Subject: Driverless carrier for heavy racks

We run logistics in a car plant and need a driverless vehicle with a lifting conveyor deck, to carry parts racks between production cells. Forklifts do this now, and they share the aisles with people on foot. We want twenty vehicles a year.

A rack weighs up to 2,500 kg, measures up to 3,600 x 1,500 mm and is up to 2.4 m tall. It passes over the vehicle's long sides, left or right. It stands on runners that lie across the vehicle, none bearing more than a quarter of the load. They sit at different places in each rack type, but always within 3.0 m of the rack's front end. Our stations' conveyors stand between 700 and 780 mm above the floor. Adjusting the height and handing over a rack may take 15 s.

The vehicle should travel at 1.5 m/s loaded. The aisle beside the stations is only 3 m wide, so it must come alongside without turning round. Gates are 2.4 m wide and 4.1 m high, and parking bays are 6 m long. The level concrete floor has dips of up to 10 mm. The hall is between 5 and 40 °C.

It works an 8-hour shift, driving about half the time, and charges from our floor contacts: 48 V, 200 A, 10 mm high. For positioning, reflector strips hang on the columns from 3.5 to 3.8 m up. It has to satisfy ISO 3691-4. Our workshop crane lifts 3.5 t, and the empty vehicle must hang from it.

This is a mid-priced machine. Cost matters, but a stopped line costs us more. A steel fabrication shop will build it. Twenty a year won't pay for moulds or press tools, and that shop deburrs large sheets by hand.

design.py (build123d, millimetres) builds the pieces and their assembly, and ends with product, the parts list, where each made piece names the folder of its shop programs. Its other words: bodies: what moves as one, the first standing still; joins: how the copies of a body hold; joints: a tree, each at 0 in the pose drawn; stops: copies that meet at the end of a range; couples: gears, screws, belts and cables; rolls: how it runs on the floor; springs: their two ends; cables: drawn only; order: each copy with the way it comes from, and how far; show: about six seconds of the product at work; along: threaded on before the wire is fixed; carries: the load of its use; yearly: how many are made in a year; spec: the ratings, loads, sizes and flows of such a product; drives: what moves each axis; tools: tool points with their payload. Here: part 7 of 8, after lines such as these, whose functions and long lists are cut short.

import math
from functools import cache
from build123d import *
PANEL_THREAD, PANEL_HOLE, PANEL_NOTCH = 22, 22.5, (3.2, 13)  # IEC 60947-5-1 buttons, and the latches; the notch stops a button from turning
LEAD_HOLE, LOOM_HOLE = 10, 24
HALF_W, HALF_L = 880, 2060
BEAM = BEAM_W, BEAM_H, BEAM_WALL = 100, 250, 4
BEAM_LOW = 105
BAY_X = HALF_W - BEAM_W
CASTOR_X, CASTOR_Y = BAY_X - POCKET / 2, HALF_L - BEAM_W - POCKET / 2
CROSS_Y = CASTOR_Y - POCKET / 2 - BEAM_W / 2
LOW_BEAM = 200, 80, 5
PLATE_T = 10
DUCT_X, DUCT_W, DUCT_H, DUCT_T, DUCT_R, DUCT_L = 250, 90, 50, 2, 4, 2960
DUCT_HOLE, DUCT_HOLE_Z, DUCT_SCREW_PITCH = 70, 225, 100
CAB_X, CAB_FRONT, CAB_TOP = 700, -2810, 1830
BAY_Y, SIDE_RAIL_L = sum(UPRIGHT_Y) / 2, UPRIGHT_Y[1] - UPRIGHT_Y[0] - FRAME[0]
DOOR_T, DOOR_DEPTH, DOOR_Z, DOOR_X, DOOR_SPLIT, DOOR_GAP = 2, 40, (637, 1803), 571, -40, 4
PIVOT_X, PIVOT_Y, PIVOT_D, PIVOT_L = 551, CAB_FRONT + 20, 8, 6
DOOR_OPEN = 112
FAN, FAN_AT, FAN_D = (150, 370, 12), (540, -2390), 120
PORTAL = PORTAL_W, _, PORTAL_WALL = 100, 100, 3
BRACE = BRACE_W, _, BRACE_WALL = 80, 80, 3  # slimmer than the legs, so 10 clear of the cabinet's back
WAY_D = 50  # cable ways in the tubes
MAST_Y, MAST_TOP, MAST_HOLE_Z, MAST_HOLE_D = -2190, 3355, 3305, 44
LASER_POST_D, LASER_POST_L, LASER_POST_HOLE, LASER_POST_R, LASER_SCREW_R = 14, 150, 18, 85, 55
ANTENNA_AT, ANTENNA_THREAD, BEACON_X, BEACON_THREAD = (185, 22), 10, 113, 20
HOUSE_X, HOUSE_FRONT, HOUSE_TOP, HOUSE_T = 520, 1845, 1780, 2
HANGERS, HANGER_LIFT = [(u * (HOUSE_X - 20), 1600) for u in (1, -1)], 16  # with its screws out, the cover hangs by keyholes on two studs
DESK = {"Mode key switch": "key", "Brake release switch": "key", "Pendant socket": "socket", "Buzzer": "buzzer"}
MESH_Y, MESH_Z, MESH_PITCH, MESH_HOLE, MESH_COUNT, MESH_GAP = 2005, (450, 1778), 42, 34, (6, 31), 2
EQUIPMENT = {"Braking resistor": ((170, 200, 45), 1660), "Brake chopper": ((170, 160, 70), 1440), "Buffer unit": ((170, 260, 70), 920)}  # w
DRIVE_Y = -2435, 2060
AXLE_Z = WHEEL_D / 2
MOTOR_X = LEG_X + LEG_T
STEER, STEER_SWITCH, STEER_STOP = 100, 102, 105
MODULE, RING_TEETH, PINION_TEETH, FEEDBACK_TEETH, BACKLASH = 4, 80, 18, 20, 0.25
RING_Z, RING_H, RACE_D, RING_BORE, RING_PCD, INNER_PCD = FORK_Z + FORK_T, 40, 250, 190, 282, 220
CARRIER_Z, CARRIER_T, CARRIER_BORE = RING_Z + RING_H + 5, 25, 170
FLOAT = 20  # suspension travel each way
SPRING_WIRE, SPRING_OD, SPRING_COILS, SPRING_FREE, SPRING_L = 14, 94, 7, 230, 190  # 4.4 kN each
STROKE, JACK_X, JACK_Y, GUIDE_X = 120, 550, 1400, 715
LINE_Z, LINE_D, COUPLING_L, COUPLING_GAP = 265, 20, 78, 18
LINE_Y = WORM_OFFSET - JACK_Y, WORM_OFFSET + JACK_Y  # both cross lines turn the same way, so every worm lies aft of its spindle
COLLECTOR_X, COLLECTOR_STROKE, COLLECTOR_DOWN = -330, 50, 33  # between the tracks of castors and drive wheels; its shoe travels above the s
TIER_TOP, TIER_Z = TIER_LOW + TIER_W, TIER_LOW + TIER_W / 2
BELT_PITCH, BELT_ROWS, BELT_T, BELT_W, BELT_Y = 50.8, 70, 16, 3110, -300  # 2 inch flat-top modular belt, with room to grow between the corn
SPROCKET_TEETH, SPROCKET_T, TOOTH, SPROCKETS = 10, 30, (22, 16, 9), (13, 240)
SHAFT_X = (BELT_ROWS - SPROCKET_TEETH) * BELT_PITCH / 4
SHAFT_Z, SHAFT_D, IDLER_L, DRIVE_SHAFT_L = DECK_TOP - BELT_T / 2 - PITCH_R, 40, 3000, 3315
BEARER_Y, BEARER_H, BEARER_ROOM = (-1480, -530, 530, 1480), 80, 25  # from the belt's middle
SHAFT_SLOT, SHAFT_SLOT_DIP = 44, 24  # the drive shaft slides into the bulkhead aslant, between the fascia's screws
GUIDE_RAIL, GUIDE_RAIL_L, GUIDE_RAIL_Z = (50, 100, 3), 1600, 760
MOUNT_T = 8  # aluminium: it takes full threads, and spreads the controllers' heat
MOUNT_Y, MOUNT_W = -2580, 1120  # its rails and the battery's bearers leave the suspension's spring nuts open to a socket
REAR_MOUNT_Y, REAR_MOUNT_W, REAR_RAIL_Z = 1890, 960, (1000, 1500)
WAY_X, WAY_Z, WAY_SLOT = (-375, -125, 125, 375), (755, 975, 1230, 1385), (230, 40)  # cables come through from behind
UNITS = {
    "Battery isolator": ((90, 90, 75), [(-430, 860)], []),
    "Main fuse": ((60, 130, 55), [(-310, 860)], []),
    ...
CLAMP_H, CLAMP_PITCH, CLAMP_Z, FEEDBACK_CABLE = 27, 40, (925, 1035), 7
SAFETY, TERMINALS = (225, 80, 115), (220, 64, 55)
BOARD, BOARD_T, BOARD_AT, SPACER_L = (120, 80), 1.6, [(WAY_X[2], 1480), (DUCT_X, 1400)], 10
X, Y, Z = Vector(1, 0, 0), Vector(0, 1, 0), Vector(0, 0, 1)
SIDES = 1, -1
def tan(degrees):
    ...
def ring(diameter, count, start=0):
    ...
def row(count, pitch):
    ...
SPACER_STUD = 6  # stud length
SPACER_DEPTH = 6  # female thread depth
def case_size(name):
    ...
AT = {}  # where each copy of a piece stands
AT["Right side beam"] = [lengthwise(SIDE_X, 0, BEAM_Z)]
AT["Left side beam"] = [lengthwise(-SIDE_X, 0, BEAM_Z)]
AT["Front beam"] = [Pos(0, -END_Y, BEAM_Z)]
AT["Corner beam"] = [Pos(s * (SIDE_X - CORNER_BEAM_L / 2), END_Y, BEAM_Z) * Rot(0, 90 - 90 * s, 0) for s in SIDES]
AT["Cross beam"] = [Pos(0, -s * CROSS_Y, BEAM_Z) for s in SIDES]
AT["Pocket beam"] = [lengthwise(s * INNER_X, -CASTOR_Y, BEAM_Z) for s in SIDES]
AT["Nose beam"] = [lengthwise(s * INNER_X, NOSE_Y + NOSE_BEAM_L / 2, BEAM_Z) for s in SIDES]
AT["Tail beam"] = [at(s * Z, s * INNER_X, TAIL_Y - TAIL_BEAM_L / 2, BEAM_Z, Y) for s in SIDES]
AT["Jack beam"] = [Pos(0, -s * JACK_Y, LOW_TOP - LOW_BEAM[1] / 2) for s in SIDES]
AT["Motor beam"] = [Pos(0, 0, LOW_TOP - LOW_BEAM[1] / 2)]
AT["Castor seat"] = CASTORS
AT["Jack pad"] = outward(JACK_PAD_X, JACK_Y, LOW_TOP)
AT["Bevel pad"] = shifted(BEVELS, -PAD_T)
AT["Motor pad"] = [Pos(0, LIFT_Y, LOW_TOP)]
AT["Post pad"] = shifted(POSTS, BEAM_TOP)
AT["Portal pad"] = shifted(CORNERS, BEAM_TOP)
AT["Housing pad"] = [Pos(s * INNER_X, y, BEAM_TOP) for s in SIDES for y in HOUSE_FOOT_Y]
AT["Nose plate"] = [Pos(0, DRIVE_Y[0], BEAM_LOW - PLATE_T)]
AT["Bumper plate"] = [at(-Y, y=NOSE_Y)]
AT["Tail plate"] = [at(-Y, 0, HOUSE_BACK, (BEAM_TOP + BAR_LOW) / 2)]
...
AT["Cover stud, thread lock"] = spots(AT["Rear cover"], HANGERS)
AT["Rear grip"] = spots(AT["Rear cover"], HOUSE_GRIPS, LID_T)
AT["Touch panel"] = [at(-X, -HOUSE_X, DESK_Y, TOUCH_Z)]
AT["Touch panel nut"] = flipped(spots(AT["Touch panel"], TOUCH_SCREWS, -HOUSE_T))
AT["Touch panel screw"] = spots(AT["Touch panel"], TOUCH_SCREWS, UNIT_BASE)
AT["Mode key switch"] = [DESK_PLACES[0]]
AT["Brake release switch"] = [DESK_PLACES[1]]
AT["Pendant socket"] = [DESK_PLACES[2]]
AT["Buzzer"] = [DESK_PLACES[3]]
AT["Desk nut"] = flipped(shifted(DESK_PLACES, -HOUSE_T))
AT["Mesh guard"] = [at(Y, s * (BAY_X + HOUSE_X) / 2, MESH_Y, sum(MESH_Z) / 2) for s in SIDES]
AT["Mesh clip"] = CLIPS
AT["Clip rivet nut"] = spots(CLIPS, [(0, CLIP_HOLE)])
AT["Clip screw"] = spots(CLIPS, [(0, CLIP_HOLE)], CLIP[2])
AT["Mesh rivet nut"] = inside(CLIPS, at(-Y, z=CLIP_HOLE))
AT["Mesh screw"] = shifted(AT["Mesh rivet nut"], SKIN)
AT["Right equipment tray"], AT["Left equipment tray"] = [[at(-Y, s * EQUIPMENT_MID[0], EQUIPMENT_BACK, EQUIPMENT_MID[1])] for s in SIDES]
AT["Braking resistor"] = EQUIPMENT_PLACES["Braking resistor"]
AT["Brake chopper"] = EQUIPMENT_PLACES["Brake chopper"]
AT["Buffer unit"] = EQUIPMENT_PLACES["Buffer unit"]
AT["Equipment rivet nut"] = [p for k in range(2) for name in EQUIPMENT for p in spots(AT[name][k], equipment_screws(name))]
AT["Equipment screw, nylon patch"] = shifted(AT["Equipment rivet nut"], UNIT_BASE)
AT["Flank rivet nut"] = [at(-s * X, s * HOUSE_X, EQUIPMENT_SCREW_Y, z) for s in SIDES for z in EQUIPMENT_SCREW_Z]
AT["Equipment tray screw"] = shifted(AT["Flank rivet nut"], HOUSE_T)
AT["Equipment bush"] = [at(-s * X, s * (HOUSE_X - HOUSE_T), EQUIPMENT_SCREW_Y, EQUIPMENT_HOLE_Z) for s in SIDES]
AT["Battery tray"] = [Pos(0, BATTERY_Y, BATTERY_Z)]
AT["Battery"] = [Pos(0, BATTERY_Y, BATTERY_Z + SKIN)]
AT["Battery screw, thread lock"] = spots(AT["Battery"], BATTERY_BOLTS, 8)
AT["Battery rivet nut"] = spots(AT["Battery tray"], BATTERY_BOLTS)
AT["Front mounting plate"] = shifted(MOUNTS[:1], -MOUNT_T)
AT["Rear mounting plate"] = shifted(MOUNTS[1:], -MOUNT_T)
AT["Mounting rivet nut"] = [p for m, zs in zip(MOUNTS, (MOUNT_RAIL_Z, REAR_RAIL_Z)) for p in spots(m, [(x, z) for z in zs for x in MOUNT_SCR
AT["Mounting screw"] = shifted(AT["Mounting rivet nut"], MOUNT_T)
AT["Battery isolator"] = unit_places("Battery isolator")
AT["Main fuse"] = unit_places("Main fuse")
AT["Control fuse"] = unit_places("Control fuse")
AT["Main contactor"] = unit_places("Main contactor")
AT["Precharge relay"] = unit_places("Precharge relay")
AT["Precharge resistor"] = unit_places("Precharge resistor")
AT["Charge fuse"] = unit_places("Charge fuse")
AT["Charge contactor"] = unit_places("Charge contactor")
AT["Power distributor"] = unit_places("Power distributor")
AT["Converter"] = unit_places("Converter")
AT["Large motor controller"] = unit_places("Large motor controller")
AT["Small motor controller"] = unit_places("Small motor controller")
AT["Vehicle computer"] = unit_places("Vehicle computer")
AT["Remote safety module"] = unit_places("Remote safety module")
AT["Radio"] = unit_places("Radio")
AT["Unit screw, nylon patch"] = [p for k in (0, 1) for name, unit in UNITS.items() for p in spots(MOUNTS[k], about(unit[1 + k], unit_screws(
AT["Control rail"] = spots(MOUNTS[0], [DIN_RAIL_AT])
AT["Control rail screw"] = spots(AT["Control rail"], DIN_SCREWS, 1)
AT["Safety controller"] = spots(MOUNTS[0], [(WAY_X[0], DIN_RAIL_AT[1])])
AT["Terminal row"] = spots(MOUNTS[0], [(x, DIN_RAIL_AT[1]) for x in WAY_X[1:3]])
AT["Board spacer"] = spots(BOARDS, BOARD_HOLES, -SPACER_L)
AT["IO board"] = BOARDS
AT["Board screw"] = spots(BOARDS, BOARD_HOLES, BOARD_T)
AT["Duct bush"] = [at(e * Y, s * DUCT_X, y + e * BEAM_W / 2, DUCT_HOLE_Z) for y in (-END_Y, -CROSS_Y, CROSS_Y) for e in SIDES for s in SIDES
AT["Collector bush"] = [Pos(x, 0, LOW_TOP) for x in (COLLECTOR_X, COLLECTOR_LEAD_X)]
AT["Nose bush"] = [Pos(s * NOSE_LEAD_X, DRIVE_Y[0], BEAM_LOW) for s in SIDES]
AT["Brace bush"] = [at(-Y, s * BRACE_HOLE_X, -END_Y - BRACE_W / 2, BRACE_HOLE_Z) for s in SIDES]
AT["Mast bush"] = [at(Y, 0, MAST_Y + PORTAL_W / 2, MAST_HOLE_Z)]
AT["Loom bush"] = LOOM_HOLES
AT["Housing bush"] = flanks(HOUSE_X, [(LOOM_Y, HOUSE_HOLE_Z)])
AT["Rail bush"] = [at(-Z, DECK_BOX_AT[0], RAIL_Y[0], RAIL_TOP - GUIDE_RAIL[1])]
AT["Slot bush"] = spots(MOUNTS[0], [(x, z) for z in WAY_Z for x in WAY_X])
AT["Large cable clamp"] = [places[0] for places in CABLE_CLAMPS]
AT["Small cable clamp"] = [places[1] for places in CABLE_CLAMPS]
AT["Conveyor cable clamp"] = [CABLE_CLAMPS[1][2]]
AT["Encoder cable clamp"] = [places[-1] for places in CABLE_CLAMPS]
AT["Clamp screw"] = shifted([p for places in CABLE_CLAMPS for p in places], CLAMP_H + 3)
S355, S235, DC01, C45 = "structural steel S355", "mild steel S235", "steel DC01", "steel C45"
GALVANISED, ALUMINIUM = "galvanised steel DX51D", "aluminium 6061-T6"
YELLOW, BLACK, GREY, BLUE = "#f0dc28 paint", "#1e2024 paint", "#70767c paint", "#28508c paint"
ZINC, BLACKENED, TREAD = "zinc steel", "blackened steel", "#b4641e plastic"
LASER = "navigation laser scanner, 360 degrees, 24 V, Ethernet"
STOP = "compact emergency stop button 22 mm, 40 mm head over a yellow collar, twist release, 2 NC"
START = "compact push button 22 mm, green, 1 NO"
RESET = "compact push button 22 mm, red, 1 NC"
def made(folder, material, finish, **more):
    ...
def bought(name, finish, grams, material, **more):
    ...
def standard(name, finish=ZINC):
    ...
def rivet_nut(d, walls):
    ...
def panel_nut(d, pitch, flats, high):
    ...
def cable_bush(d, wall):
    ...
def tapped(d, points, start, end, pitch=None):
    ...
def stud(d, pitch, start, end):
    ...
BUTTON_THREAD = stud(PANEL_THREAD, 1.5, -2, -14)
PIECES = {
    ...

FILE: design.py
    "Mast washer": bought("hardened clamping washer DIN 6340 for M12, 13 x 35 x 5", BLACKENED, 33, "steel"),
    "Mast screw, thread lock": standard("ISO4762 M12x40"),
    "Mast disc": made("mast_disc", S235, YELLOW),
    "Right mast wing": made("right_mast_wing", S235, YELLOW),
    "Left mast wing": made("left_mast_wing", S235, YELLOW),
    "Laser post": made("laser_post", ALUMINIUM, "aluminium"),
    "Laser plate": made("laser_plate", ALUMINIUM, "#59625f paint"),
    "Lower post screw": standard("ISO4762 M6x20"),
    "Upper post screw": standard("ISO4762 M6x20"),
    "Navigation laser": bought(LASER, "#4a565a paint", 1100, "aluminium", threads=tapped(6, ring(2 * LASER_SCREW_R, 3, 90), 0, 12)),
    "Navigation laser head": bought(LASER, "#3c4c66 plastic", 300, "PC"),
    "Laser screw": standard("ISO4762 M6x20"),
    "Antenna": bought("WLAN rod antenna with M10 x 1 foot", "black plastic", 40, "ABS", threads=stud(ANTENNA_THREAD, 1, 0, -12)),
    "Beacon": bought("LED beacon 24 V 3 W with M20 x 1.5 foot", "#cdd8de plastic", 150, "PC", threads=stud(BEACON_THREAD, 1.5, 0, -14)),
    "Beacon nut": panel_nut(BEACON_THREAD, 1.5, 24, 3),
    "Antenna nut": panel_nut(ANTENNA_THREAD, 1, 14, 3),
    "Grommet": bought("ribbed push-in cable grommet, hole 10, cable 4", "black rubber", 1, "rubber EPDM"),
    "Mast plug": bought("snap-in hole plug 44, for a 3 mm wall", "black plastic", 6, "PA6"),
    "Light curtain": bought("safety light curtain bar 24 V, field 400 mm, with muting input", "aluminium", 420, "aluminium"),
    "Curtain screw": standard("ISO7380 M4x10"),
    # lamps and buttons
    "Marker lamp": bought("LED marker lamp, amber, 24 V 1 W", "#e0561e plastic", 70, "PC"),
    "Lamp screw": standard("ISO7380 M3x8"),
    "Leg plate": made("leg_plate", S235, YELLOW),
    "Leg plate screw": standard("ISO7380 M4x8", YELLOW),
    "Emergency stop button": bought(STOP, "yellow plastic", 35, "PA6", threads=BUTTON_THREAD),
    "Emergency stop button head": bought(STOP, "red plastic", 14, "PA6"),
    "Start button": bought(START, "chrome", 35, "PA6", threads=BUTTON_THREAD),
    "Start button head": bought(START, "green plastic", 3, "PA6"),
    "Reset button": bought(RESET, "chrome", 35, "PA6", threads=BUTTON_THREAD),
    "Reset button head": bought(RESET, "red plastic", 3, "PA6"),
    "Button nut": panel_nut(PANEL_THREAD, 1.5, 27, 3),
    "Legend plate": bought("self-adhesive legend plate 27 x 16, for a 22 mm button", "white plastic", 0.5, "acrylic"),
    # rear housing
    "Rear wall": made("rear_wall", DC01, YELLOW),
    "Rear roof": made("rear_roof", DC01, YELLOW),
    "Housing foot": made("housing_foot", S235, YELLOW),
    "Housing screw, thread lock": standard("ISO4762 M10x20"),
    "Housing rail": made("housing_rail", S235, YELLOW),
    "Rear cover": made("rear_cover", DC01, YELLOW),
    "Cover rivet nut": rivet_nut(6, "1.5-4.5"),
    "Rear cover screw": standard("ISO7380 M6x16"),
    "Cover stud, thread lock": bought("shoulder screw 8 x 3, M6 x 14, 12.9", ZINC, 9, "steel", threads=stud(6, 1, 0, -14)),
    "Rear grip": bought("snap-in recessed grip 125 x 45, for 2 mm sheet", "black plastic", 30, "PA6"),
    "Touch panel": bought("touch panel 8 inch, 24 V, IP65, surface mounted", "black plastic", 1100, "ABS"),
    "Touch panel nut": standard("CLINCH M4"),
    "Touch panel screw": standard("ISO7380 M4x10"),
    "Mode key switch": bought("key switch 22 mm, off - automatic - manual - muting override, 24 V", "chrome", 60, "zinc", threads=BUTTON_THREAD),
    "Brake release switch": bought("key switch 22 mm, spring return, 24 V 6 A", "chrome", 60, "zinc", threads=BUTTON_THREAD),
    "Pendant socket": bought("keyed socket 22 mm, 12 poles, for the hand pendant with its enabling switch", "nickel", 45, "brass", threads=BUTTON_THREAD),
    "Buzzer": bought("buzzer 22 mm, 24 V 0.5 W, 95 dB", "black plastic", 25, "PA6", threads=BUTTON_THREAD),
    "Desk nut": panel_nut(PANEL_THREAD, 1.5, 27, 3),
    "Mesh guard": made("mesh_guard", S235, YELLOW),
    "Mesh clip": made("mesh_clip", GALVANISED, ZINC),
    "Clip rivet nut": rivet_nut(6, "1.5-4.5"),
    "Clip screw": standard("ISO7380 M6x16"),
    "Mesh rivet nut": rivet_nut(6, "1.5-4.5"),
    "Mesh screw": standard("ISO7380 M6x16"),
    "Right equipment tray": made("right_equipment_tray", DC01, BLACK),
    "Left equipment tray": made("left_equipment_tray", DC01, BLACK),
    "Braking resistor": bought("braking resistor 0.6 ohm, 12 kJ a stop, in a finned aluminium housing, with thermal fuse", "#56626c paint", 2200, "aluminium"),
    "Brake chopper": bought("brake chopper 48 V, 100 A peak, switching at 57 V", "#2f74d0 paint", 1400, "aluminium"),
    "Buffer unit": bought("capacitor buffer unit 24 V 10 A, 6 kJ, fused", "#2a2c32 paint", 2100, "aluminium"),
    "Equipment rivet nut": rivet_nut(6, "1.5-4.5"),
    "Equipment screw, nylon patch": standard("ISO7380 M6x20"),
    "Flank rivet nut": rivet_nut(6, "1.5-4.5"),
    "Equipment tray screw": standard("ISO7380 M6x16"),
    "Equipment bush": cable_bush(LOOM_HOLE, HOUSE_T),
    # electrics
    "Battery tray": made("battery_tray", GALVANISED, ZINC),
    "Battery": bought("lithium iron phosphate battery 48 V 315 Ah with BMS, protection and thermistors, CAN and a charge consent contact", "dark grey paint", 250000, "steel case with cells"),
    "Battery screw, thread lock": standard("ISO4762 M8x30"),
    "Battery rivet nut": rivet_nut(8, "1.5-4.5"),
    "Front mounting plate": made("front_mounting_plate", ALUMINIUM, "aluminium"),
    "Rear mounting plate": made("rear_mounting_plate", ALUMINIUM, "aluminium"),
    "Mounting rivet nut": rivet_nut(6, "1.5-4.5"),
    "Mounting screw": standard("ISO7380 M6x25"),
    "Battery isolator": bought("battery isolator switch, 2 poles, 48 V 300 A", "red plastic", 600, "PA6-GF30"),
    "Main fuse": bought("fuse holder with 250 A 80 V fuse", "black plastic", 250, "PBT-GF30"),
    "Control fuse": bought("fuse holder with 20 A 80 V fuse", "black plastic", 90, "PBT-GF30"),
    "Main contactor": bought("safety contactor pair 48 V 250 A, coils 24 V with diodes", "black plastic", 1300, "PBT-GF30"),
    "Precharge relay": bought("precharge relay 48 V 20 A, force-guided contacts, coil 24 V with diode", "black plastic", 120, "PBT-GF30"),
    "Precharge resistor": bought("precharge resistor 10 ohm 100 W in an aluminium housing, with thermal fuse", "aluminium", 350, "aluminium"),
    "Charge fuse": bought("fuse holder with 250 A 80 V fuse", "black plastic", 250, "PBT-GF30"),
    "Charge contactor": bought("contactor 48 V 250 A, coil 24 V with diode", "black plastic", 700, "PBT-GF30"),
    "Power distributor": bought("fused distributor 48 V, plus and minus bars, 6 ways", "dark grey plastic", 1200, "PBT-GF30"),
    "Converter": bought("DC converter 48 V to 24 V 25 A, fused", "aluminium", 1500, "aluminium"),
    "Large motor controller": bought("servo controller 48 V 100 A, 200 A peak, CAN, STO, brake output", "aluminium", 2600, "aluminium"),
    "Small motor controller": bought("servo controller 48 V 45 A, 90 A peak, CAN, STO, brake output", "aluminium", 1200, "aluminium"),
    "Vehicle computer": bought("fanless vehicle computer 24 V 30 W, CAN and Ethernet switch", "dark grey paint", 2400, "aluminium"),
    "Remote safety module": bought("remote safety input and output module, 24 ports, CANopen Safety, with a speed monitor for a sin/cos encoder, 24 V", "yellow plastic", 1200, "PA6"),
    "Radio": bought("WLAN client 24 V for two outside antennas", "blue paint", 500, "aluminium"),
    "Unit screw, nylon patch": standard("ISO7380 M5x12"),
    "Control rail": bought("mounting rail TH35 x 7.5, 780 long", ZINC, 270, "steel"),
    "Control rail screw": standard("ISO7380 M5x8"),
    "Safety controller": bought("modular safety controller 24 V, two channels, CANopen Safety, with a speed monitor for sin/cos encoders", "yellow plastic", 900, "PA6"),
    "Terminal row": bought("fused terminal block, 18 x 4 ways, 24 V 25 A", "grey plastic", 500, "PA6 with copper bars"),
    "Board spacer": bought("male-female hexagon standoff M3 x 10 + 6, 5.5 across flats, brass", "brass", 2.23, "brass", threads=stud(3, 0.5, -0.75, -SPACER_STUD) + tapped(3, [(0, 0)], SPACER_L, SPACER_L - SPACER_DEPTH)),
    "IO board": made("io_board", "FR4", "green plastic"),
    "Board screw": standard("ISO4762 M3x6"),
    # cable bushes and clamps
    "Duct bush": cable_bush(DUCT_HOLE, BEAM_WALL),
    "Collector bush": cable_bush(WAY_D, LOW_BEAM[2]),
    "Nose bush": cable_bush(LOOM_HOLE, PLATE_T),
    "Brace bush": cable_bush(WAY_D, BRACE_WALL),
    "Mast bush": cable_bush(MAST_HOLE_D, PORTAL_WALL),
    "Loom bush": cable_bush(LOOM_HOLE, PORTAL_WALL),
    "Housing bush": cable_bush(LOOM_HOLE, HOUSE_T),
    "Rail bush": cable_bush(LOOM_HOLE, GUIDE_RAIL[2]),
    "Slot bush": bought("snap-in oval cable bush 230 x 40, wall 8", "black plastic", 18, "PA6"),
    "Large cable clamp": bought("cable clamp for three of 10 and one of 7", "black plastic", 50, "PA6"),
    "Small cable clamp": bought("twin cable clamp for 10 and 7, 40 apart", "black plastic", 42, "PA6"),
    "Conveyor cable clamp": bought("cable clamp for four of 7", "black plastic", 52, "PA6"),
    "Encoder cable clamp": bought("cable clamp for one of 7", "black plastic", 25, "PA6"),
    "Clamp screw": standard("ISO4762 M4x35"),
}


# ---------------------------------------------------------------- naming copies
UP, DOWN, RIGHT, LEFT, FORE, AFT = Z, -Z, X, -X, -Y, Y
ENDS = "front", "rear"

def every(*pieces):
    """All copies of these pieces; a list stands for the copies in it."""
    return [c for p in pieces for c in (p if isinstance(p, list) else [f"{p}-{n + 1}" for n in range(len(AT[p]))])]


def share(k, shares, *pieces):
    """The k-th of so many equal shares of each piece's copies."""
    return [c for p in pieces for c in every(p)[k * len(AT[p]) // shares:(k + 1) * len(AT[p]) // shares]]


def stand(copy):
    piece, number = copy.rsplit("-", 1)
    return AT[piece][int(number) - 1]


def numbers(vector):
    return [round(v, 4) + 0 for v in vector]


def point(copy, *local):
    return numbers((stand(copy) * Pos(*local)).position)


def heading(copy, own=Z):
    return numbers((stand(copy) * Pos(own)).position - stand(copy).position)


# ---------------------------------------------------------------- joins
def joined(how, piece, others, count=1):
    """Each copy of the piece is joined to so many of the nearest among the others."""
    near = lambda copy: sorted(every(*others), key=lambda other: math.dist(point(copy), point(other)))[:count]
    return [[copy, other, how] for copy in every(piece) for other in near(copy)]


SIDE_BEAMS, END_BEAMS, LENGTH_BEAMS = ["Right side beam", "Left side beam"], ["Front beam", "Corner beam"], ["Nose beam", "Tail beam"]
LEGS = ["Front right leg", "Front left leg", "Rear right leg", "Rear left leg"]
CHEEKS, GUIDE_RAILS = ["Right cheek", "Left cheek"], ["Front guide rail", "Rear guide rail"]
EQUIPMENT_TRAYS = ["Right equipment tray", "Left equipment tray"]
SPINES = ["Spine", "Outer spine"]
WELDS = [
    # chassis
    ("Front beam", SIDE_BEAMS, 2), ("Corner beam", SIDE_BEAMS), ("Cross beam", SIDE_BEAMS, 2), ("Jack beam", SIDE_BEAMS, 2), ("Motor beam", SIDE_BEAMS, 2),
    ("Pocket beam", ["Front beam", "Cross beam"], 2), ("Nose beam", ["Front beam"]), ("Tail beam", ["Corner beam", "Cross beam"], 2),
    ("Castor seat", SIDE_BEAMS), ("Castor seat", END_BEAMS), ("Castor seat", ["Cross beam"]), ("Castor seat", ["Pocket beam", "Tail beam"]),
    ("Jack pad", ["Jack beam"]), ("Bevel pad", ["Jack beam"]), ("Motor pad", ["Motor beam"]), ("Post pad", LENGTH_BEAMS),
    ("Housing pad", ["Tail beam"]), ("Portal pad", SIDE_BEAMS), ("Portal pad", END_BEAMS), ("Nose plate", ["Front beam", "Nose beam"], 3),
    ("Bumper plate", ["Nose beam", "Nose plate"], 3), ("Tail plate", ["Tail beam"], 2), ("Edge angle", SIDE_BEAMS),
    ("Nose bar", ["Nose plate"]), ("Inner skirt", ["Bumper plate"]), ("Hoist bar", SIDE_BEAMS), ("Lead tray", SIDE_BEAMS, 2),
    ("Nose jacking block", ["Nose plate", "Bumper plate"], 2), ("Tail jacking block", ["Tail beam"]),
    # forks
    ("Fork leg", ["Fork plate"]), ("Fork rib", ["Fork plate", "Fork leg"], 2),
    # lift frame
    ("Lift frame end", ["Lift frame side"], 2), ("Lift frame cross", ["Lift frame side"], 2), ("Return cross", ["Lift frame side"], 2), ("Lift frame cap", ["Lift frame side"]),
    ("Deck pad", ["Lift frame cross"], 2), ("Limit vane", ["Return cross"]),
    # conveyor frame and guide rails
    ("Front deck wall", SPINES, 3), ("Bulkhead", [*SPINES, "Bay tie"], 5), ("Rear deck wall", ["Bay tie"], 2), ("Wall foot", ["Rear deck wall"]), ("Bed rail", SPINES, 3),
    ("Shaft bearer", ["Outer spine"]), ("Take-up frame", ["Outer spine"]), ("Tension block", ["Take-up frame"]), ("Guide rail cap", GUIDE_RAILS), ("Rail post", GUIDE_RAILS),
    # cabinet
    ("Upright", ["Cabinet foot"]), ("Side rail", ["Upright"], 2), ("Waist rail", ["Upright"], 2), ("Sill rail", ["Upright"], 2),
    (every("Cross rail")[:3], ["Side rail", "Waist rail"], 2), (every("Cross rail")[3:], ["Upright"], 2), ("Battery bearer", ["Waist rail"], 2),
    ("Mast seat", ["Cross rail"], 2), ("Lower corner", ["Upright"]), ("Right button corner", ["Upright"]), ("Left button corner", ["Upright"]),
    ("Right cheek", ["Upright"], 2), ("Left cheek", ["Upright"], 2), (every("Front bar")[:2], ["Lower corner"], 2), (every("Front bar")[2:], CHEEKS, 2),
    ("Strike", ["Front bar"]), ("Cabinet back", ["Upright"], 2), ("Cabinet roof", [*CHEEKS, "Cabinet back", "Mast seat"], 4),
    # scanner guard
    ("Hood wall", ["Guard back"]), ("Sensor tab", ["Hood wall"]), ("Hood roof", ["Guard back", "Hood wall"], 2), ("Hood facet", ["Hood wall", "Hood roof"], 2),
    # portals and mast
    ("Portal foot", LEGS), ("Gusset", LEGS), ("Gusset", ["Portal foot"]), ("Right brace", LEGS), ("Left brace", LEGS), ("Left brace", ["Right brace"]),
    ("Front shoulder", LEGS), ("Rear shoulder", LEGS), ("Front top bar", ["Front shoulder"], 2), ("Rear top bar", ["Rear shoulder"], 2),
    ("Shoulder web", ["Front shoulder", "Shoulder roof"], 2), ("Shoulder roof", ["Front shoulder"]), ("Mast strut", ["Front top bar", "Mast"], 2),
    ("Mast flange", ["Mast"]), ("Mast disc", ["Mast"]), ("Right mast wing", ["Mast"]), ("Left mast wing", ["Mast"]),
    # rear housing
    ("Rear roof", ["Rear wall"]), ("Housing foot", ["Rear wall"]), ("Housing rail", ["Rear wall"]),
]
ON_HOUSING, ON_LEGS = [[c for c in every("Clip rivet nut") if (abs(point(c)[0]) < BAY_X - 1) == near] for near in (True, False)]
RIVET_NUTS = [("Collector rivet nut", ["Motor beam"]), ("Scanner rivet nut", ["Tail plate"]), ("Panel rivet nut", ["Waist rail", "Sill rail"]), ("Battery rivet nut", ["Battery bearer"]),
              ("Mounting rivet nut", [every("Cross rail")[:2], "Housing rail"]), ("Fan rivet nut", ["Cabinet roof"]), ("Tray rivet nut", ["Guard tray"]),
              ("Cover rivet nut", ["Rear wall"]), (ON_HOUSING, ["Rear wall"]), (ON_LEGS, LEGS), ("Mesh rivet nut", ["Mesh clip"]),
              ("Equipment rivet nut", EQUIPMENT_TRAYS), ("Flank rivet nut", EQUIPMENT_TRAYS)]
BUSHES = [("Duct bush", ["Front beam", "Cross beam"]), ("Collector bush", ["Motor beam"]), ("Nose bush", ["Nose plate"]), ("Brace bush", ["Right brace", "Left brace"]),
          ("Mast bush", ["Mast"]), ("Loom bush", ["Front shoulder", "Mast", *LEGS]), ("Housing bush", ["Rear wall"]), ("Rail bush", GUIDE_RAILS), ("Slot bush", ["Front mounting plate"]),
          ("Equipment bush", ["Rear wall"])]
DRIVE_GRUBS, IDLER_GRUBS = [[c for c in every("Bearing grub screw") if point(c)[0] * s > 0] for s in SIDES]
JOINS = [join for weld in WELDS for join in joined("weld", *weld)] + [
    *joined("press", "Sleeve bush", ["Guide sleeve"]), *joined("press", "Guide bush", ["Guide housing"]),
    *joined("clamp", "Long coupling", ["Long shaft"]), *joined("clamp", "Long coupling", ["Lift rotor", "Bevel input"]),
    *joined("clamp", "Cross coupling", ["Cross shaft"]), *joined("clamp", "Cross coupling", ["Bevel output"]),
    *joined("clamp", "Jack coupling", ["Cross shaft"]), *joined("clamp", "Jack coupling", ["Jack worm"]),
    *joined("glue", "Reflector", ["Reflector bracket"]), *joined("glue", "Legend plate", ["Right button corner", "Left button corner", "Leg plate"]),
    *joined("snap", every("Recessed grip")[:4], ["Side panel"]), *joined("snap", every("Recessed grip")[4:], ["Front cover"]),
    *joined("press", every("Grommet")[:6], SIDE_BEAMS), *joined("press", every("Grommet")[6:], ["Edge angle", "Nose bar", "Guard back"]),
    *joined("press", "Window nut", ["Right door"]), *joined("press", "Touch panel nut", ["Rear wall"]), *joined("snap", "Rear grip", ["Rear cover"]),
    *[join for nuts, walls in RIVET_NUTS for join in joined("crimp", nuts, walls)], *[join for bushes, walls in BUSHES for join in joined("snap", bushes, walls)],
    *joined("snap", "Mast plug", ["Mast"]), *joined("snap", "Fascia plug", ["Left fascia"]), *joined("snap", every("Safety controller", "Terminal row"), ["Control rail"]),
]

# ---------------------------------------------------------------- what moves
BODIES, JOINTS, STOPS, COUPLES, SPRINGS, MOTORS = {"frame": every("Right side beam")}, [], [], [], [], []
WHEEL_RATIO, JACK_RATIO, JACK_LEAD = 27, 6, 6  # a turn of a jack's worm lifts 1 mm
ON_FORK = "Flag washer", "Steering flag, thread lock", "Cable liner", "Liner screw, nylon patch", "Fork cable clamp", "Fork clamp screw, nylon patch"


def joint(name, kind, on, copies, origin, axis, **more):
    BODIES[name] = copies
    JOINTS.append({"name": name, "type": kind, "on": on, "moves": name, "at": numbers(origin), "axis": numbers(axis), **more})


def couple(follows, drive, between, **more):
    COUPLES.append({"follows": follows, "drive": drive, "between": between, **more})


def motor(name, by, rated, peak, speed, brake):
    MOTORS.append({"joint": name, "by": by, "rated": rated, "peak": peak, "speed": speed, "brake": brake})

for k, (end, y) in enumerate(zip(ENDS, DRIVE_Y)):
    own = lambda *pieces: share(k, 2, *pieces)
    carrier, fork, wheel = f"{end} suspension", f"{end} steering", f"{end} wheel"
    joint(carrier, "slide", "frame", own("Drive carrier", "Guide sleeve", "Sleeve bush", "Slewing ring race", "Race screw", "Steering stop", "Stop screw, thread lock", "Sleeve bolt, thread lock",
          "Steering gearmotor", "Gearmotor screw", "Steering encoder", "Encoder screw", "Steering limit switch", "Steering switch nut"), (0, y, CARRIER_Z), Z, range=[-FLOAT, FLOAT],
          holds_by="load")  # the floor holds it against its springs; it leaves 0 only over a bump or a dip
    joint(fork, "hinge", carrier, own("Fork plate", "Fork leg", "Fork rib", "Slewing ring gear", "Ring screw", "Wheel reducer housing", "Reducer screw", "Traction motor",
          "Traction brake", "Traction encoder", "Motor screw", *ON_FORK), (0, y, RING_Z), Z, range=[-STEER, STEER])
    joint(wheel, "hinge", fork, own("Wheel centre", "Drive tyre", "Wheel screw", "Wheel reducer output"), (0, y, AXLE_Z), X)
    joint(f"{end} rotor", "hinge", fork, own("Traction rotor", "Motor key", "Wheel reducer sun"), (MOTOR_X, y, AXLE_Z), X)
    joint(f"{end} pinion", "hinge", carrier, own("Steering output", "Pinion key", "Steering pinion", "Pinion washer", "Pinion screw, thread lock"), point(*own("Steering pinion")), Z)
    joint(f"{end} feedback", "hinge", carrier, own("Encoder shaft", "Feedback pinion", "Feedback set screw, thread lock"), point(*own("Feedback pinion")), Z)
    couple(f"{end} rotor", wheel, own("Wheel reducer sun", "Wheel reducer output"), ratio=WHEEL_RATIO, unit=True)
    couple(f"{end} pinion", fork, own("Steering pinion", "Slewing ring gear"), ratio=-RING_TEETH / PINION_TEETH)
    couple(f"{end} feedback", fork, own("Feedback pinion", "Slewing ring gear"), ratio=-RING_TEETH / FEEDBACK_TEETH)
    motor(wheel, own("Traction motor", "Traction rotor"), 240, 600, 655, True)  # 2 m/s
    motor(fork, own("Steering gearmotor", "Steering output"), 400, 800, 45, False)
    STOPS += [{"joint": carrier, "at": at_end, "between": [own("Guide sleeve")[0], own(piece)[0]]} for at_end, piece in ((-FLOAT, "Suspension post"), (FLOAT, "Spring cap"))]
    SPRINGS += [{"copy": c, "from": [carrier, point(c)], "to": ["frame", point(c, 0, 0, SPRING_L)]} for c in own("Suspension spring")]

for k, fork in enumerate(every("Castor fork")):
    joint(f"castor {k + 1}", "hinge", "frame", [fork], point(fork), Z)
    wheels = share(k, 4, "Castor wheel")
    joint(f"castor wheel {k + 1}", "hinge", f"castor {k + 1}", wheels, point(wheels[0]), X)

DECK = every("Lift frame side", "Lift frame end", "Lift frame cross", "Return cross", "Lift frame cap", "Deck pad", "Limit vane", "Guide post", "Guide post screw, thread lock", "Jack spindle",
             "Jack head", "Jack head screw, thread lock", "Return rail", "Return rail screw, thread lock", "Front deck wall", "Rear deck wall", "Wall foot", "Bulkhead", *SPINES, "Bay tie", "Bed rail",
             "Shaft bearer", "Take-up frame", "Tension block", "Deck screw, thread lock", "Foot washer", "Foot screw, thread lock", "Wear rail", "Wear rail screw, thread lock", "Flange bearing housing",
             "Bearing washer", "Bearing bolt, thread lock", "Idler shaft", "Idler ring", IDLER_GRUBS, "Take-up screw, nylon patch", "Plate belt",
             "Thumb screw, nylon patch", "Skid plate", "Skid screw, thread lock", "Load sensor", "Load sensor nut",
             "Conveyor gearmotor", "Torque arm bush", "Torque arm screw, thread lock", "Bay cover", "Bay cover screw", "Corner bracket", "Corner screw, thread lock",
             "Right fascia", "Left fascia", "Fascia plug", "Girder screw, thread lock", "Fascia screw, thread lock", *GUIDE_RAILS, "Guide rail cap", "Rail post",
             "Rail screw", "Photocell", "Photocell screw", "Reflector bracket", "Reflector screw", "Reflector", "Rail bush", "Deck sensor box", "Sensor box screw")
joint("lift", "slide", "frame", DECK, (0, 0, TIER_Z), Z, range=[0, STROKE])
STOPS += [{"joint": "lift", "at": 0, "between": ["Deck pad-1", "Guide housing-1"]}, {"joint": "lift", "at": STROKE, "between": ["Jack spindle-1", "Jack housing-1"]}]
joint("lift line", "hinge", "frame", every("Lift rotor", "Long shaft", "Long coupling", "Long coupling screw", "Bevel input"), (0, 0, LINE_Z), Y)
for k, (end, y) in enumerate(zip(ENDS, LINE_Y)):
    joint(f"{end} cross line", "hinge", "frame", share(k, 2, "Bevel output", "Cross shaft", "Cross coupling", "Jack coupling", "Cross coupling screw", "Jack worm"), (0, y, LINE_Z), X)
for k, wheel in enumerate(every("Jack wheel")):
    joint(f"jack wheel {k + 1}", "hinge", "frame", [wheel], point(wheel), Z)
    couple(f"jack wheel {k + 1}", "lift", [wheel, f"Jack spindle-{k + 1}"], ratio=-360 / JACK_LEAD, unit=True)
    couple(f"{ENDS[k // 2]} cross line", f"jack wheel {k + 1}", [f"Jack worm-{k + 1}", wheel], ratio=-JACK_RATIO, unit=True)
couple("lift line", "front cross line", ["Bevel input-1", "Bevel output-1"], ratio=-1, unit=True)
couple("rear cross line", "lift line", ["Bevel output-2", "Bevel input-2"], ratio=-1, unit=True)
motor("lift", every("Lift motor", "Lift rotor"), 37000, 74000, 20, True)

joint("conveyor", "hinge", "lift", every("Drive shaft", "Conveyor hollow shaft", "Gearmotor key", "Key set screw, thread lock", "Shaft end screw, thread lock", "Flange bearing ring",
                                         "Sprocket", "Sprocket key", "Sprocket set screw, thread lock", DRIVE_GRUBS), (SHAFT_X, BELT_Y, SHAFT_Z), Y)
for k, (idler, sprocket) in enumerate(zip(every("Idler sprocket"), every("Sprocket"))):
    joint(f"idler {k + 1}", "hinge", "lift", [idler], point(idler), Y)
    couple(f"idler {k + 1}", "conveyor", [idler, sprocket], belt="Plate belt-1")
motor("conveyor", every("Conveyor gearmotor", "Conveyor hollow shaft"), 400, 800, 177, True)  # 0.25 m/s

joint("collector", "slide", "frame", every("Collector shoe"), (COLLECTOR_X, 0, BEAM_LOW), DOWN, range=[0, COLLECTOR_STROKE])
STOPS += [{"joint": "collector", "at": at_end, "between": every("Collector shoe", "Charging collector")} for at_end in (0, COLLECTOR_STROKE)]
motor("collector", every("Charging collector", "Collector shoe"), 150, 300, 20, True)

UNLOCKED = {f"door lock {k + 1}": turn for k, turn in enumerate((-90, 180, 90))}
joint("right door", "hinge", "frame", every("Right door", "Window nut", "Window lid", "Window screw", "Door latch", "Door latch nut"), (PIVOT_X, PIVOT_Y, DOOR_Z[0]), Z,
      range=[0, DOOR_OPEN], after=UNLOCKED, holds_by="hand")
joint("left door", "hinge", "frame", every("Left door"), (-PIVOT_X, PIVOT_Y, DOOR_Z[0]), -Z, range=[0, DOOR_OPEN], after={**UNLOCKED, "right door": 90}, holds_by="hand")
for name, latch, cam in zip(UNLOCKED, every("Door latch"), every("Door latch cam")):
    joint(name, "hinge", "right door", [cam], point(cam), FORE, holds_by=[latch, cam])
STOPS += [{"joint": f"{side.lower()} door", "at": 0, "between": [f"{side} door-1", "Strike-1"]} for side in ("Right", "Left")]


# ---------------------------------------------------------------- order of assembly
def put(way, travel, *pieces):
    """One step a piece; a list goes in as one, and so do the parts of a bought unit."""
    return [{"put": every(p), "from": numbers(way), "travel": travel} for p in pieces]


def fit(*pieces, own=Z, travel=100, then=lambda x, y, z: []):
    """Each copy comes in along an axis of its own, as a screw does; then gives the rest of its way out."""
    steps = []
    for piece in pieces:
        ways = {}
        for copy in every(piece):
            moves = [Vector(heading(copy, own)) * travel, *then(*point(copy))]
            ways.setdefault(tuple(tuple(numbers(move)) for move in moves), []).append(copy)
        steps += [{"put": copies, "path": [list(move) for move in path]} for path, copies in ways.items()]
    return steps


def sign(value):
    return 1 if value >= 0 else -1


def group(name, steps, *path):
    """Built aside, then brought in; the path runs from its place outward."""
    return [{"group": name, "steps": steps}, {"put": [f"@{name}"], "path": [numbers(move) for move in path]}]


def drive_unit(k):
    own = lambda *pieces: share(k, 2, *pieces)
    traction = put(UP, 100, own("Traction motor", "Traction rotor", "Traction brake", "Traction encoder")) + fit(own("Motor key"))
    carrier = [*put(UP, 200, own("Drive carrier"), own("Guide sleeve"), own("Sleeve bush")[1::2]), *put(DOWN, 100, own("Sleeve bush")[::2], own("Steering stop")),
               *put(UP, 200, own("Steering gearmotor", "Steering output"), own("Steering encoder", "Encoder shaft"), own("Steering limit switch")),
               *fit(own("Sleeve bolt, thread lock"), own("Steering switch nut"), own("Stop screw, thread lock"), own("Gearmotor screw"), own("Encoder screw"), own("Pinion key")),
               *put(DOWN, 100, own("Steering pinion"), own("Pinion washer"), own("Feedback pinion")), *fit(own("Pinion screw, thread lock"), own("Feedback set screw, thread lock"))]
    return group(f"{ENDS[k]} drive unit", [
        *put(DOWN, 300, own("Fork plate"), own("Fork leg"), own("Fork rib")), *fit(*map(own, ON_FORK)),
        *put(UP, 100, own("Slewing ring gear", "Slewing ring race")), *fit(own("Ring screw")),
        *put(LEFT, 300, own("Wheel reducer housing", "Wheel reducer output", "Wheel reducer sun")), *fit(own("Reducer screw")),
        *group(f"{ENDS[k]} traction motor", traction, RIGHT * 200), *fit(own("Motor screw")),
        *put(LEFT, 300, own("Drive tyre", "Wheel centre")), *fit(own("Wheel screw")),
        *group(f"{ENDS[k]} carrier", carrier, UP * 100), *fit(own("Race screw"))], UP * 800)


def cross_line(k):
    steps = put(UP, 100, share(k, 2, "Bevel box", "Bevel output", "Bevel input"))
    for n, way in zip((2 * k, 2 * k + 1), (RIGHT, LEFT)):
        steps += put(way, 100, *[share(n, 4, piece) for piece in ("Cross coupling", "Cross shaft", "Jack coupling")],
                     share(n, 4, "Jack housing", "Jack worm", "Jack wheel", "Jack spindle", "Jack head"))
    return steps


def lift_drive():
    steps = put(UP, 100, every("Lift motor", "Lift rotor"))
    for k, way in enumerate((FORE, AFT)):
        inner, outer = sorted(share(k, 2, "Long coupling"), key=lambda c: abs(point(c)[1]))
        steps += put(way, 100, [inner], share(k, 2, "Long shaft"), [outer]) + group(f"{ENDS[k]} jacks", cross_line(k), way * 100)
    return group("lift drive", steps + fit("Long coupling screw", "Cross coupling screw"), UP * 500)


def conveyor_shaft(shaft, units, screws, way):
    """Each unit, with its key if it has one, slides on from the nearer end, the innermost first."""
    steps = put(UP, 100, shaft)
    for unit, key in sorted(units, key=lambda pair: abs(point(pair[0][0])[1] - BELT_Y)):
        steps += fit(key) + put(AFT if point(unit[0])[1] > BELT_Y else FORE, 1600, unit)
    return group(shaft.lower(), steps + fit(screws), way * 300)


def button_steps(low, high):
    steps = []
    for button in ("Emergency stop button", "Start button", "Reset button"):
        steps += fit(every(button)[low:high] + every(f"{button} head")[low:high])
    return steps


def leg_plate(k):
    plate = f"Leg plate-{k + 1}"
    steps = fit([plate]) + button_steps(k + 2, k + 3) + fit(share(k + 2, 6, "Button nut"), [f"Marker lamp-{k + 4}"], share(k + 3, 7, "Lamp screw"))
    return group(plate.lower(), steps, Vector(heading(plate)) * 100)

def cover(sheet, grips, locks, lamp):
    """A cover with its grips, latches and lamp."""
    steps = put(UP, 100, [sheet]) + fit(grips, [f"Panel latch-{n}" for n in locks], [f"Panel latch nut-{n}" for n in locks])
    return steps + (fit([f"Marker lamp-{lamp}"], share(lamp - 1, len(AT["Marker lamp"]), "Lamp screw")) if lamp else [])


CLAMP_PARTS = "Large cable clamp", "Small cable clamp", "Conveyor cable clamp", "Encoder cable clamp", "Clamp screw"


def on_plate(rear, *pieces):
    return [[c for c in every(piece) if (point(c)[1] > 0) == rear] for piece in pieces]


def mounting_plate(k):
    steps = put(UP, 100, (["Front mounting plate-1"], ["Rear mounting plate-1"])[k]) + fit(*on_plate(k, *UNITS, "Unit screw, nylon patch", "Board spacer", "IO board", "Board screw", *CLAMP_PARTS))
    return steps + ([] if k else fit("Slot bush", "Control rail", "Control rail screw", "Safety controller", "Terminal row"))


CHASSIS_ORDER = [
    *put(UP, 400, "Right side beam"), *put(LEFT, 200, "Cross beam", "Jack beam", "Motor beam", "Lead tray", "Left side beam"),
    *put(FORE, 200, share(0, 2, "Hoist bar"), "Front beam", "Nose beam"), *put(AFT, 200, share(1, 2, "Hoist bar")),
    *put(UP, 400, "Pocket beam"), *put(AFT, 200, "Corner beam"), *put(UP, 400, "Tail beam", "Castor seat", "Jack pad", "Bevel pad", "Motor pad", "Post pad", "Portal pad", "Housing pad"),
    *put(DOWN, 200, "Nose plate", "Edge angle", "Nose bar", "Nose jacking block", "Tail jacking block"), *put(FORE, 100, "Bumper plate", "Inner skirt"), *put(AFT, 100, "Tail plate"),
    *fit(every("Grommet")[:-1], travel=30, then=lambda x, y, z: [DOWN * 400]),
    *fit("Duct bush", "Collector bush", "Nose bush", travel=20, then=lambda x, y, z: [UP * 400]), *fit("Collector rivet nut", "Scanner rivet nut"),
    *put(DOWN, 400, every("Castor plate", "Castor fork", "Castor wheel"), every("Charging collector", "Collector shoe")), *fit("Collector screw, thread lock"),
    *fit("Castor bolt, thread lock", travel=32, then=lambda x, y, z: [X * 45 * sign(x - sign(x) * CASTOR_X), DOWN * 300]),
    *put(UP, 300, "Cable duct", "Limit bracket", "Suspension post"), *fit("Duct screw", "Limit screw, thread lock", "Lift limit switch", "Lift switch nut"),
    *drive_unit(0), *drive_unit(1), *put(UP, 300, "Suspension spring", "Spring cap", "Spring nut"),
    *lift_drive(), *fit("Jack foot screw", "Bevel box screw", "Lift motor screw"),
    *[step for k in range(4) for step in group(f"guide {k + 1}", put(UP, 100, share(k, 4, "Guide housing"), share(k, 4, "Guide bush")), UP * 300)],
    *fit("Guide screw"), *put(UP, 300, "Guide post"),
]
DECK_ORDER = [
    *group("lift frame", [*put(UP, 200, "Lift frame side", "Lift frame end", "Lift frame cross", "Return cross"), *fit("Lift frame cap"), *put(DOWN, 200, "Deck pad", "Limit vane"),
                          *fit("Return rail", "Return rail screw, thread lock")], UP * 700),
    *fit("Guide post screw, thread lock", "Jack head screw, thread lock"),  # tightened last, so that each post stands where its bush puts it
    *group("conveyor", [
        *put(AFT, 200, "Front deck wall", *SPINES, "Bulkhead", "Bay tie", "Rear deck wall"), *put(DOWN, 100, "Wall foot"), *put(UP, 300, "Shaft bearer", "Take-up frame", "Bed rail"),
        *put(LEFT, 300, "Tension block"), *put(UP, 300, "Wear rail"), *fit("Wear rail screw, thread lock", travel=55),
        *conveyor_shaft("Drive shaft", [([sprocket], [key]) for sprocket, key in zip(every("Sprocket"), every("Sprocket key"))]
                        + [(share(n, len(BEARER_Y), "Flange bearing housing", "Flange bearing ring"), []) for n in range(len(BEARER_Y))],
                        every("Sprocket set screw, thread lock", DRIVE_GRUBS), RIGHT + DOWN * tan(SHAFT_SLOT_DIP)),
        *conveyor_shaft("Idler shaft", [(share(n, SPROCKETS[0], "Idler sprocket", "Idler ring"), []) for n in range(SPROCKETS[0])], IDLER_GRUBS, LEFT),
        *fit("Bearing washer", "Bearing bolt, thread lock", travel=31, then=lambda x, y, z: [DOWN * 300]), *fit("Take-up screw, nylon patch", travel=120),
        {"put": every("Plate belt"), "in_place": "wound"}, *fit("Gearmotor key"),  # the belt is drawn round open, and closed with its last rod
        *fit(every("Conveyor gearmotor", "Conveyor hollow shaft", "Torque arm bush"), travel=220, then=lambda x, y, z: [UP * 400]),
        *fit("Torque arm screw, thread lock", "Shaft end screw, thread lock", "Key set screw, thread lock"),
        *put(UP, 300, "Corner bracket"), *fit("Corner screw, thread lock"), *put(RIGHT, 100, "Right fascia"), *put(LEFT, 100, "Left fascia"),
        *fit("Girder screw, thread lock", "Fascia screw, thread lock", "Fascia plug", "Deck sensor box", "Sensor box screw")],
        FORE * 15, UP * 500),  # let down 15 ahead of its place, then drawn back against the front bar
    *fit("Deck screw, thread lock"), *fit("Foot washer", "Foot screw, thread lock", travel=300),
    *group("bay cover", fit("Bay cover", "Skid plate", "Skid screw, thread lock", "Load sensor", "Load sensor nut"), UP * 200), *fit("Bay cover screw", "Thumb screw, nylon patch"),
]
RAIL_ORDER = [
    *[step for k, rail in enumerate(GUIDE_RAILS) for step in group(rail.lower(), [
        *put(DOWN, 100, rail, share(k, 2, "Rail post")), *fit(share(k, 2, "Guide rail cap")),
        *(fit("Reflector bracket", "Reflector screw", "Reflector") if k else fit("Rail bush", "Photocell", "Photocell screw"))], UP * 400)],
    *[step for k, travel in enumerate((45, 49)) for step in fit(share(k, 2, "Rail screw"), travel=travel, then=lambda x, y, z: [UP * 500])],
]
CABINET_ORDER = [
    *group("cabinet", [
        *put(UP, 100, "Upright"), *put(DOWN, 100, "Cabinet foot"), *fit("Side rail", "Waist rail", "Sill rail"), *put(FORE, 500, every("Cross rail")[:2]),
        *put(UP, 200, every("Cross rail")[2:4], "Mast seat"), *put(AFT, 100, every("Cross rail")[4:]), *put(RIGHT, 1500, "Battery bearer"),
        *put(FORE, 900, "Lower corner", "Right button corner", "Left button corner", *CHEEKS, "Strike", "Front bar"), *put(AFT, 100, "Cabinet back"),
        *put(UP, 100, "Cabinet roof"), *fit("Fan rivet nut", "Panel rivet nut"),
        *fit("Battery rivet nut", then=lambda x, y, z: [X * 300 * sign(x)]),
        *fit(share(0, 2, "Mounting rivet nut"), travel=50, then=lambda x, y, z: [Z * (1100 - z), FORE * 500]), *button_steps(0, 2), *fit(share(0, 3, "Button nut"), travel=45)], UP * 900),
    *fit("Cabinet screw, thread lock", then=lambda x, y, z: [Y * 150 * sign(BAY_Y - y), X * 400 * sign(x)]),
    *group("front mounting plate", mounting_plate(0), FORE * 500), *fit(share(0, 2, "Mounting screw")),
    *put(RIGHT, 1400, "Battery tray", "Battery"),
    *fit("Battery screw, thread lock", then=lambda x, y, z: [X * 300 * sign(x)]),
    *group("rear housing", [*put(UP, 100, "Rear wall", "Rear roof"), *put(DOWN, 1600, "Housing rail", "Housing foot"),
                            *fit(["Beacon-2"], ["Beacon nut-2"], share(1, 2, "Mounting rivet nut"), "Cover rivet nut", ON_HOUSING, "Housing bush"),
                            *fit("Cover stud, thread lock", "Touch panel nut")], UP * 1000),
    *fit("Housing screw, thread lock", travel=480, then=lambda x, y, z: [AFT * 700]),
    *group("rear mounting plate", mounting_plate(1), AFT * 600), *fit(share(1, 2, "Mounting screw")),
]
PORTAL_ORDER = [
    *group("front portal", [
        *put(UP, 100, "Front right leg"), *put(LEFT, 200, "Right brace", "Left brace", "Front left leg"), *put(DOWN, 100, share(0, 2, "Portal foot")),
        *put(UP, 200, share(0, 2, "Gusset"), "Front shoulder", "Front top bar", "Shoulder web", "Shoulder roof"), *put(FORE, 200, "Mast strut", "Mast"),
        *put(DOWN, 100, "Mast flange"), *put(RIGHT, 100, "Right mast wing"), *put(LEFT, 100, "Left mast wing"), *put(UP, 100, "Mast disc"),
        *fit(every("Loom bush")[:3], "Mast bush", travel=15, then=lambda x, y, z: [X * 300 * sign(x)])], UP * 2000),
    *fit("Brace bush", travel=80, then=lambda x, y, z: [DOWN * 70, X * 500 * sign(x)]),
    *group("rear portal", [*put(UP, 200, share(1, 2, "Portal foot")[:1], "Rear right leg"), *put(UP, 200, ["Rear shoulder-1"], "Rear top bar"), *put(LEFT, 200, ["Rear shoulder-2"]),
                           *put(DOWN, 200, "Rear left leg", share(1, 2, "Portal foot")[1:]), *put(UP, 200, share(1, 2, "Gusset")),
                           *fit(ON_LEGS, every("Loom bush")[3:])], UP * 1700),
    *fit("Portal washer", "Portal screw, thread lock", travel=600, then=lambda x, y, z: [Y * -300 * sign(y)]),
    *put(FORE, 300, "Mast shim"), *fit("Mast washer", "Mast screw, thread lock", "Laser post", "Lower post screw", travel=50),
    *group("navigation laser", [*put(UP, 100, "Laser plate", every("Navigation laser", "Navigation laser head")), *fit("Laser screw")], UP * 100),
    *fit("Upper post screw", "Antenna", "Mast plug"), {"put": ["Beacon-1"], "path": [numbers(UP * 20), numbers(FORE * 200)]}, *fit(["Beacon nut-1"], "Antenna nut"),
    *fit("Shoulder scanner", own=X, travel=200), *fit("Shoulder screw, thread lock"),
    *put(FORE, 100, "Mesh clip"), *fit("Clip screw", travel=60, then=lambda x, y, z: [AFT * 600]), *fit("Mesh rivet nut", travel=40),
    {"put": every("Mesh guard"), "turn": {"at": [0, MESH_Y, MESH_Z[0]], "axis": [1, 0, 0], "angle": -4}, "path": [numbers((UP + AFT * tan(4)) * 1500)]},  # let down aslant, behind the shoulder
    *fit("Mesh screw", travel=500),
    *[step for k, tray in enumerate(EQUIPMENT_TRAYS) for step in group(tray.lower(), [
        *fit(tray, *[share(k, 2, piece) for piece in ("Flank rivet nut", "Equipment rivet nut", *EQUIPMENT, "Equipment screw, nylon patch")], travel=150)], AFT * 500)],
    *fit("Equipment tray screw", "Equipment bush", then=lambda x, y, z: [AFT * 500]), *fit("Touch panel", "Touch panel screw", *DESK), *fit("Desk nut", then=lambda x, y, z: [AFT * 500]),
    *group("rear cover", fit("Rear cover", "Rear grip"), UP * HANGER_LIFT, AFT * 100), *fit("Rear cover screw"),
    *fit("Light curtain", "Curtain screw", travel=30),
    *[step for k in range(4) for step in leg_plate(k)], *fit("Leg plate screw", "Legend plate"),
]
COVER_ORDER = [
    *group("scanner guard", [*put(FORE, 300, "Guard back", "Hood wall"), *put(UP, 200, "Sensor tab", "Hood roof", "Hood facet"), *fit("Hood sensor"),
                             *fit("Hood sensor nut", travel=30, then=lambda x, y, z: [DOWN * 200]), *put(DOWN, 300, ["Safety scanner-1"]),
                             *group("guard tray", put(UP, 100, "Guard tray") + fit("Tray rivet nut"), DOWN * 100), *fit("Scanner screw", "Tray screw", every("Grommet")[-1:])], FORE * 100),
    *[step for k in range(2) for step in group(f"rear scanner {k + 1}", fit(share(k, 2, "Scanner plate"), [f"Safety scanner-{k + 2}"], share(k, 2, "Rear scanner screw")), AFT * 400)],
    *fit("Guard screw", "Scanner plate screw"),
    *put(FORE, 100, "Outer skirt"), *group("front cover", cover("Front cover-1", every("Recessed grip")[4:], (9, 10, 11), 1), FORE * 100),
    *fit(every("Panel latch cam")[8:], own=-Z, travel=150, then=lambda x, y, z: [RIGHT * 1400]), *fit("Front screw"),
    *put(FORE, 200, "Door washer", "Left door"),
    *group("right door", put(FORE, 100, "Right door") + fit("Window nut", "Window lid", "Window screw", "Door latch", "Door latch nut"), FORE * 100),
    *fit("Door pivot", "Top door pivot", travel=20, then=lambda x, y, z: [AFT * 130, Z * (1100 - z), X * 400 * sign(x)]),
    *fit("Door latch cam", own=-Z, travel=60, then=lambda x, y, z: [Z * (1100 - z), RIGHT * (520 - x), AFT * 70, RIGHT * 400]),
    *[step for k, way in enumerate((RIGHT, LEFT)) for step in (
        *group(f"side cover {k + 1}", cover(f"Side cover-{k + 1}", [], (2 * k + 5, 2 * k + 6), k + 2), way * 300),
        *fit(every("Panel latch cam")[2 * k + 4:2 * k + 6], own=-Z, travel=50, then=lambda x, y, z: [Y * (DRIVE_Y[0] - y), Z * (1100 - z), X * 400 * sign(x)]),
        *group(f"side panel {k + 1}", cover(f"Side panel-{k + 1}", every("Recessed grip")[2 * k:2 * k + 2], (2 * k + 1, 2 * k + 2), 0), way * 100))],
    *fit(every("Panel latch cam")[:4], own=-Z, travel=80, then=lambda x, y, z: [Y * (FAN_AT[1] - y), X * (FAN_AT[0] - sign(x) * (CAB_X - 100)), UP * 600]), *fit("Roof fan", "Fan screw"),
    *fit("Panel screw", every("Side edge rail", "Side safety edge"), every("Nose edge rail", "Nose safety edge"), "Edge screw", "Service hatch"),
    *put(RIGHT, 100, ["Docking plate-1"]), *put(LEFT, 100, ["Docking plate-2"]), *fit("Flank screw", "Data coupler", "Docking sensor", "Station sensor", "Sensor screw"),
]

# Rails
#   48 V, 250 A: battery - isolator - main fuse - contactor pair - front distributor - left duct - rear distributor;
#     50 mm2 thin-wall cable for 125 C. Both poles are insulated from the frame.
#   48 V, 5 A: control fuse - precharge relay - 10 ohm - front distributor, across the contactor pair. After each stop it fills the
#     controllers' 40 mF in 1.2 s with STO held; the pair closes only when the bus is within 3 V of the battery, then the relay drops.
#   48 V, 200 A: isolator - charge fuse - charge contactor - left duct - charging collector; 50 mm2. The contactor closes only
#     with the shoe pressing on the contacts and the BMS's consent, so the shoe is dead on the move.
#   24 V, 25 A: main fuse - control fuse 20 A - converter - terminal rows; to the rear in the control cable, right duct.
#   3.3 V, 0.1 A: on each IO board.
# Loads                          driver or input                            cable
#   front traction motor, 70 A   large controller 2, 100 A, 200 A peak      three cores of 25 mm2, clamped on the fork, free above the ring
#   rear traction motor, 70 A    large controller 3                         the same
#   lift motor, 70 A             large controller 1                         three cores of 25 mm2, left duct
#   front steering motor, 18 A   small controller 1, set to 20 A, 40 A peak 4 x 2.5 mm2, slack to the carrier
#   rear steering motor, 18 A    small controller 2, set the same           the same
#   conveyor motor, 36 A         small controller 3, 45 A, 90 A peak        three cores of 10 mm2, hanging loop to the deck
#   motor encoders and brakes    their motor's controller                   a feedback cable with a brake pair
#   braking resistors, 95 A, 2 s brake choppers, on the rear distributor    16 mm2 to each chopper, 10 mm2 of silicone lead on; they take a stop on a full battery
#   buffer units, 24 V           remote safety module's supply terminals    one cable each; they carry the controls through a dip
#   load sensors                 remote safety module                       one lead each, hanging loop
#   traction encoders, 2nd out   safety controller; remote safety module    sin/cos cable, beside the motor's cores
#   steering encoders            safety controller; remote safety module    CANopen Safety, slack to the carrier
#   steering limit switches      terminal row 2; remote safety module       one lead each, slack to the carrier
#   battery's BMS                safety controller; vehicle computer        the consent contact; CAN for cells, temperature and charge
#   contactors, precharge relay  safety controller                          one lead each: coil and mirror contact
#   lift switches, data couplers terminal row 2                             one lead each, right duct
#   collector's actuator         terminal row 2, CAN                        one lead, inside the motor beam, right duct
#   docking and station sensors  safety controller, as muting sensors       one lead each, right duct
#   stop buttons, safety edges, scanners, light curtains: two channels to the safety controller, at the rear through the
#                                remote safety module; it opens both contactors and every controller's STO, and the brakes fall in
#   start and reset buttons      terminal row 1; rear IO board              one lead each
#   key switches, pendant socket remote safety module                       one lead each; the brake release frees the wheels for towing
#   touch panel                  vehicle computer                           Ethernet in the control cable, through the remote module
#   lamps, beacons, fan, buzzer  IO boards, four 1 A outputs each           one lead each
#   navigation laser, antennas   vehicle computer; radio                    inside the mast
# Small sensors have a moulded lead with an M8 plug, which passes their 10 mm holes. The flanks' leads are tied in the lead trays.
# Guarding of the flanks
#   Each shoulder scanner's plane stands outside its flank and reaches the floor, so it guards the gap under the deck.
#   The belt's plates are hinged and open no gap at the turns, and the fascias' flanges come within 7 of them.
#   The light curtains begin above the raised deck, which never breaks them.
#   Lift: moves only while both planes and both curtains are clear; it is never muted.
#   Conveyor: when the docking and the station sensor of one flank both see a station and the wheels stand, that flank's curtain is
#     muted and its scanner takes a field with a window for the rack, for the 15 s of one transfer. The station then covers that side;
#     the other flank stays guarded. The key's override, with the pendant's enabling switch, clears a rack that stopped half way.
#   Travel: the floor scanners watch ahead and astern. Sideways it creeps at 0.3 m/s behind the flank's plane and safety edge.
#   Standstill and that limit are watched by the speed monitor itself, from both wheels' encoders and both steering angles.
ORANGE, SIGNAL, RED, DARK = "#e8741e rubber", "grey rubber", "red rubber", "black rubber"
BEND = 3.3  # radius, in diameters
BEHIND, REAR_LANE = MOUNT_Y + 55, REAR_MOUNT_Y + MOUNT_T + CLAMP_H  # where cables run behind the front plate and on the rear one
CABLES = []


def cable(d, finish, *stretches):
    """A stretch is a body and the corners of a fixed run on it; between stretches the cable hangs free."""
    through = []
    for body, corners in [s if isinstance(s, tuple) else ("frame", s) for s in stretches]:
        corners = [Vector(c) for c in corners]
        legs = [(b - a).normalized() for a, b in zip(corners, corners[1:])]
        marks = [(corners[0], legs[0])]
        for corner, before, after in zip(corners[1:], legs, legs[1:]):
            back = max(BEND * d * tan(before.get_angle(after) / 2), d)
            marks += [(corner - before * back, before), (corner + after * back, after)]
        through += [[body, numbers(p), numbers(way)] for p, way in marks + [(corners[-1], legs[-1])]]
    CABLES.append({"d": d, "finish": finish, "through": through})


def case(copy):
    piece = copy.rsplit("-", 1)[0]
    return {"Safety controller": SAFETY, "Terminal row": TERMINALS, "IO board": (*BOARD, 30)}.get(piece) or case_size(piece)


def lead(copy, u, side, lane=0):
    """From the upper or lower edge of a unit on the front plate, through the nearest slot to behind the plate."""
    (x, _, z), (_, high, deep) = point(copy), case(copy)
    slot = min((s for s in WAY_Z if (s - z) * side > 0), key=lambda s: abs(s - z))
    y = MOUNT_Y - MOUNT_T - min(0.65 * deep, 51)
    return [(x + u, y, z + side * high / 2), (x + u, y, slot), (x + u, BEHIND + lane, slot)]


def rear_lead(copy, u, side, drop=70):
    """From the edge of a unit on the rear plate, straight up or down."""
    (x, _, z), high = point(copy), case(copy)[1]
    return [(x + u, REAR_LANE, z + side * high / 2), (x + u, REAR_LANE, z + side * (high / 2 + drop))]


def rear_way(copy, u, side, out=110):
    """The same, and on clear of the units."""
    edge, (x, y, z) = rear_lead(copy, u, side)
    return [edge, (x, y, z), (x, y + out, z)]


def into_duct(side, lane):
    """From behind the front plate, over the drive unit and down to a duct's hole."""
    x, rise = side * DUCT_X + lane[0], lane[1]
    return [(x, BEHIND, 600 - rise), (x, -HALF_L - 80 + rise, 600 - rise), (x, -HALF_L - 80 + rise, DUCT_HOLE_Z + rise)]


def in_duct(side, lane, y):
    return side * DUCT_X + lane[0], y, DUCT_HOLE_Z + lane[1]


def out_of_duct(side, lane):
    """From a duct's rear end, over the drive unit's sweep to under the rear plate."""
    x, _, z = in_duct(side, lane, 0)
    return [(x, CROSS_Y + 130, z), (x, CROSS_Y + 230, z + 90), (x, REAR_LANE, z + 90)]


def ports(copy, count, pitch, middle=0):
    return iter([(copy, middle + u) for u, _ in row(count, pitch)])


TRACTION_DRIVER, LIFT_DRIVER = ("Large motor controller-2", "Large motor controller-3"), "Large motor controller-1"
STEERING_DRIVER, CONVEYOR_DRIVER = ("Small motor controller-1", "Small motor controller-2"), "Small motor controller-3"
ISOLATOR, FUSE, CONTROL_FUSE, CONTACTOR, CONVERTER = "Battery isolator-1", "Main fuse-1", "Control fuse-1", "Main contactor-1", "Converter-1"
CHARGE_FUSE, CHARGE_CONTACTOR, RELAY, RESISTOR = "Charge fuse-1", "Charge contactor-1", "Precharge relay-1", "Precharge resistor-1"
BUS, REAR_BUS, COMPUTER, GUARD, REMOTE = "Power distributor-1", "Power distributor-2", "Vehicle computer-1", "Safety controller-1", "Remote safety module-1"
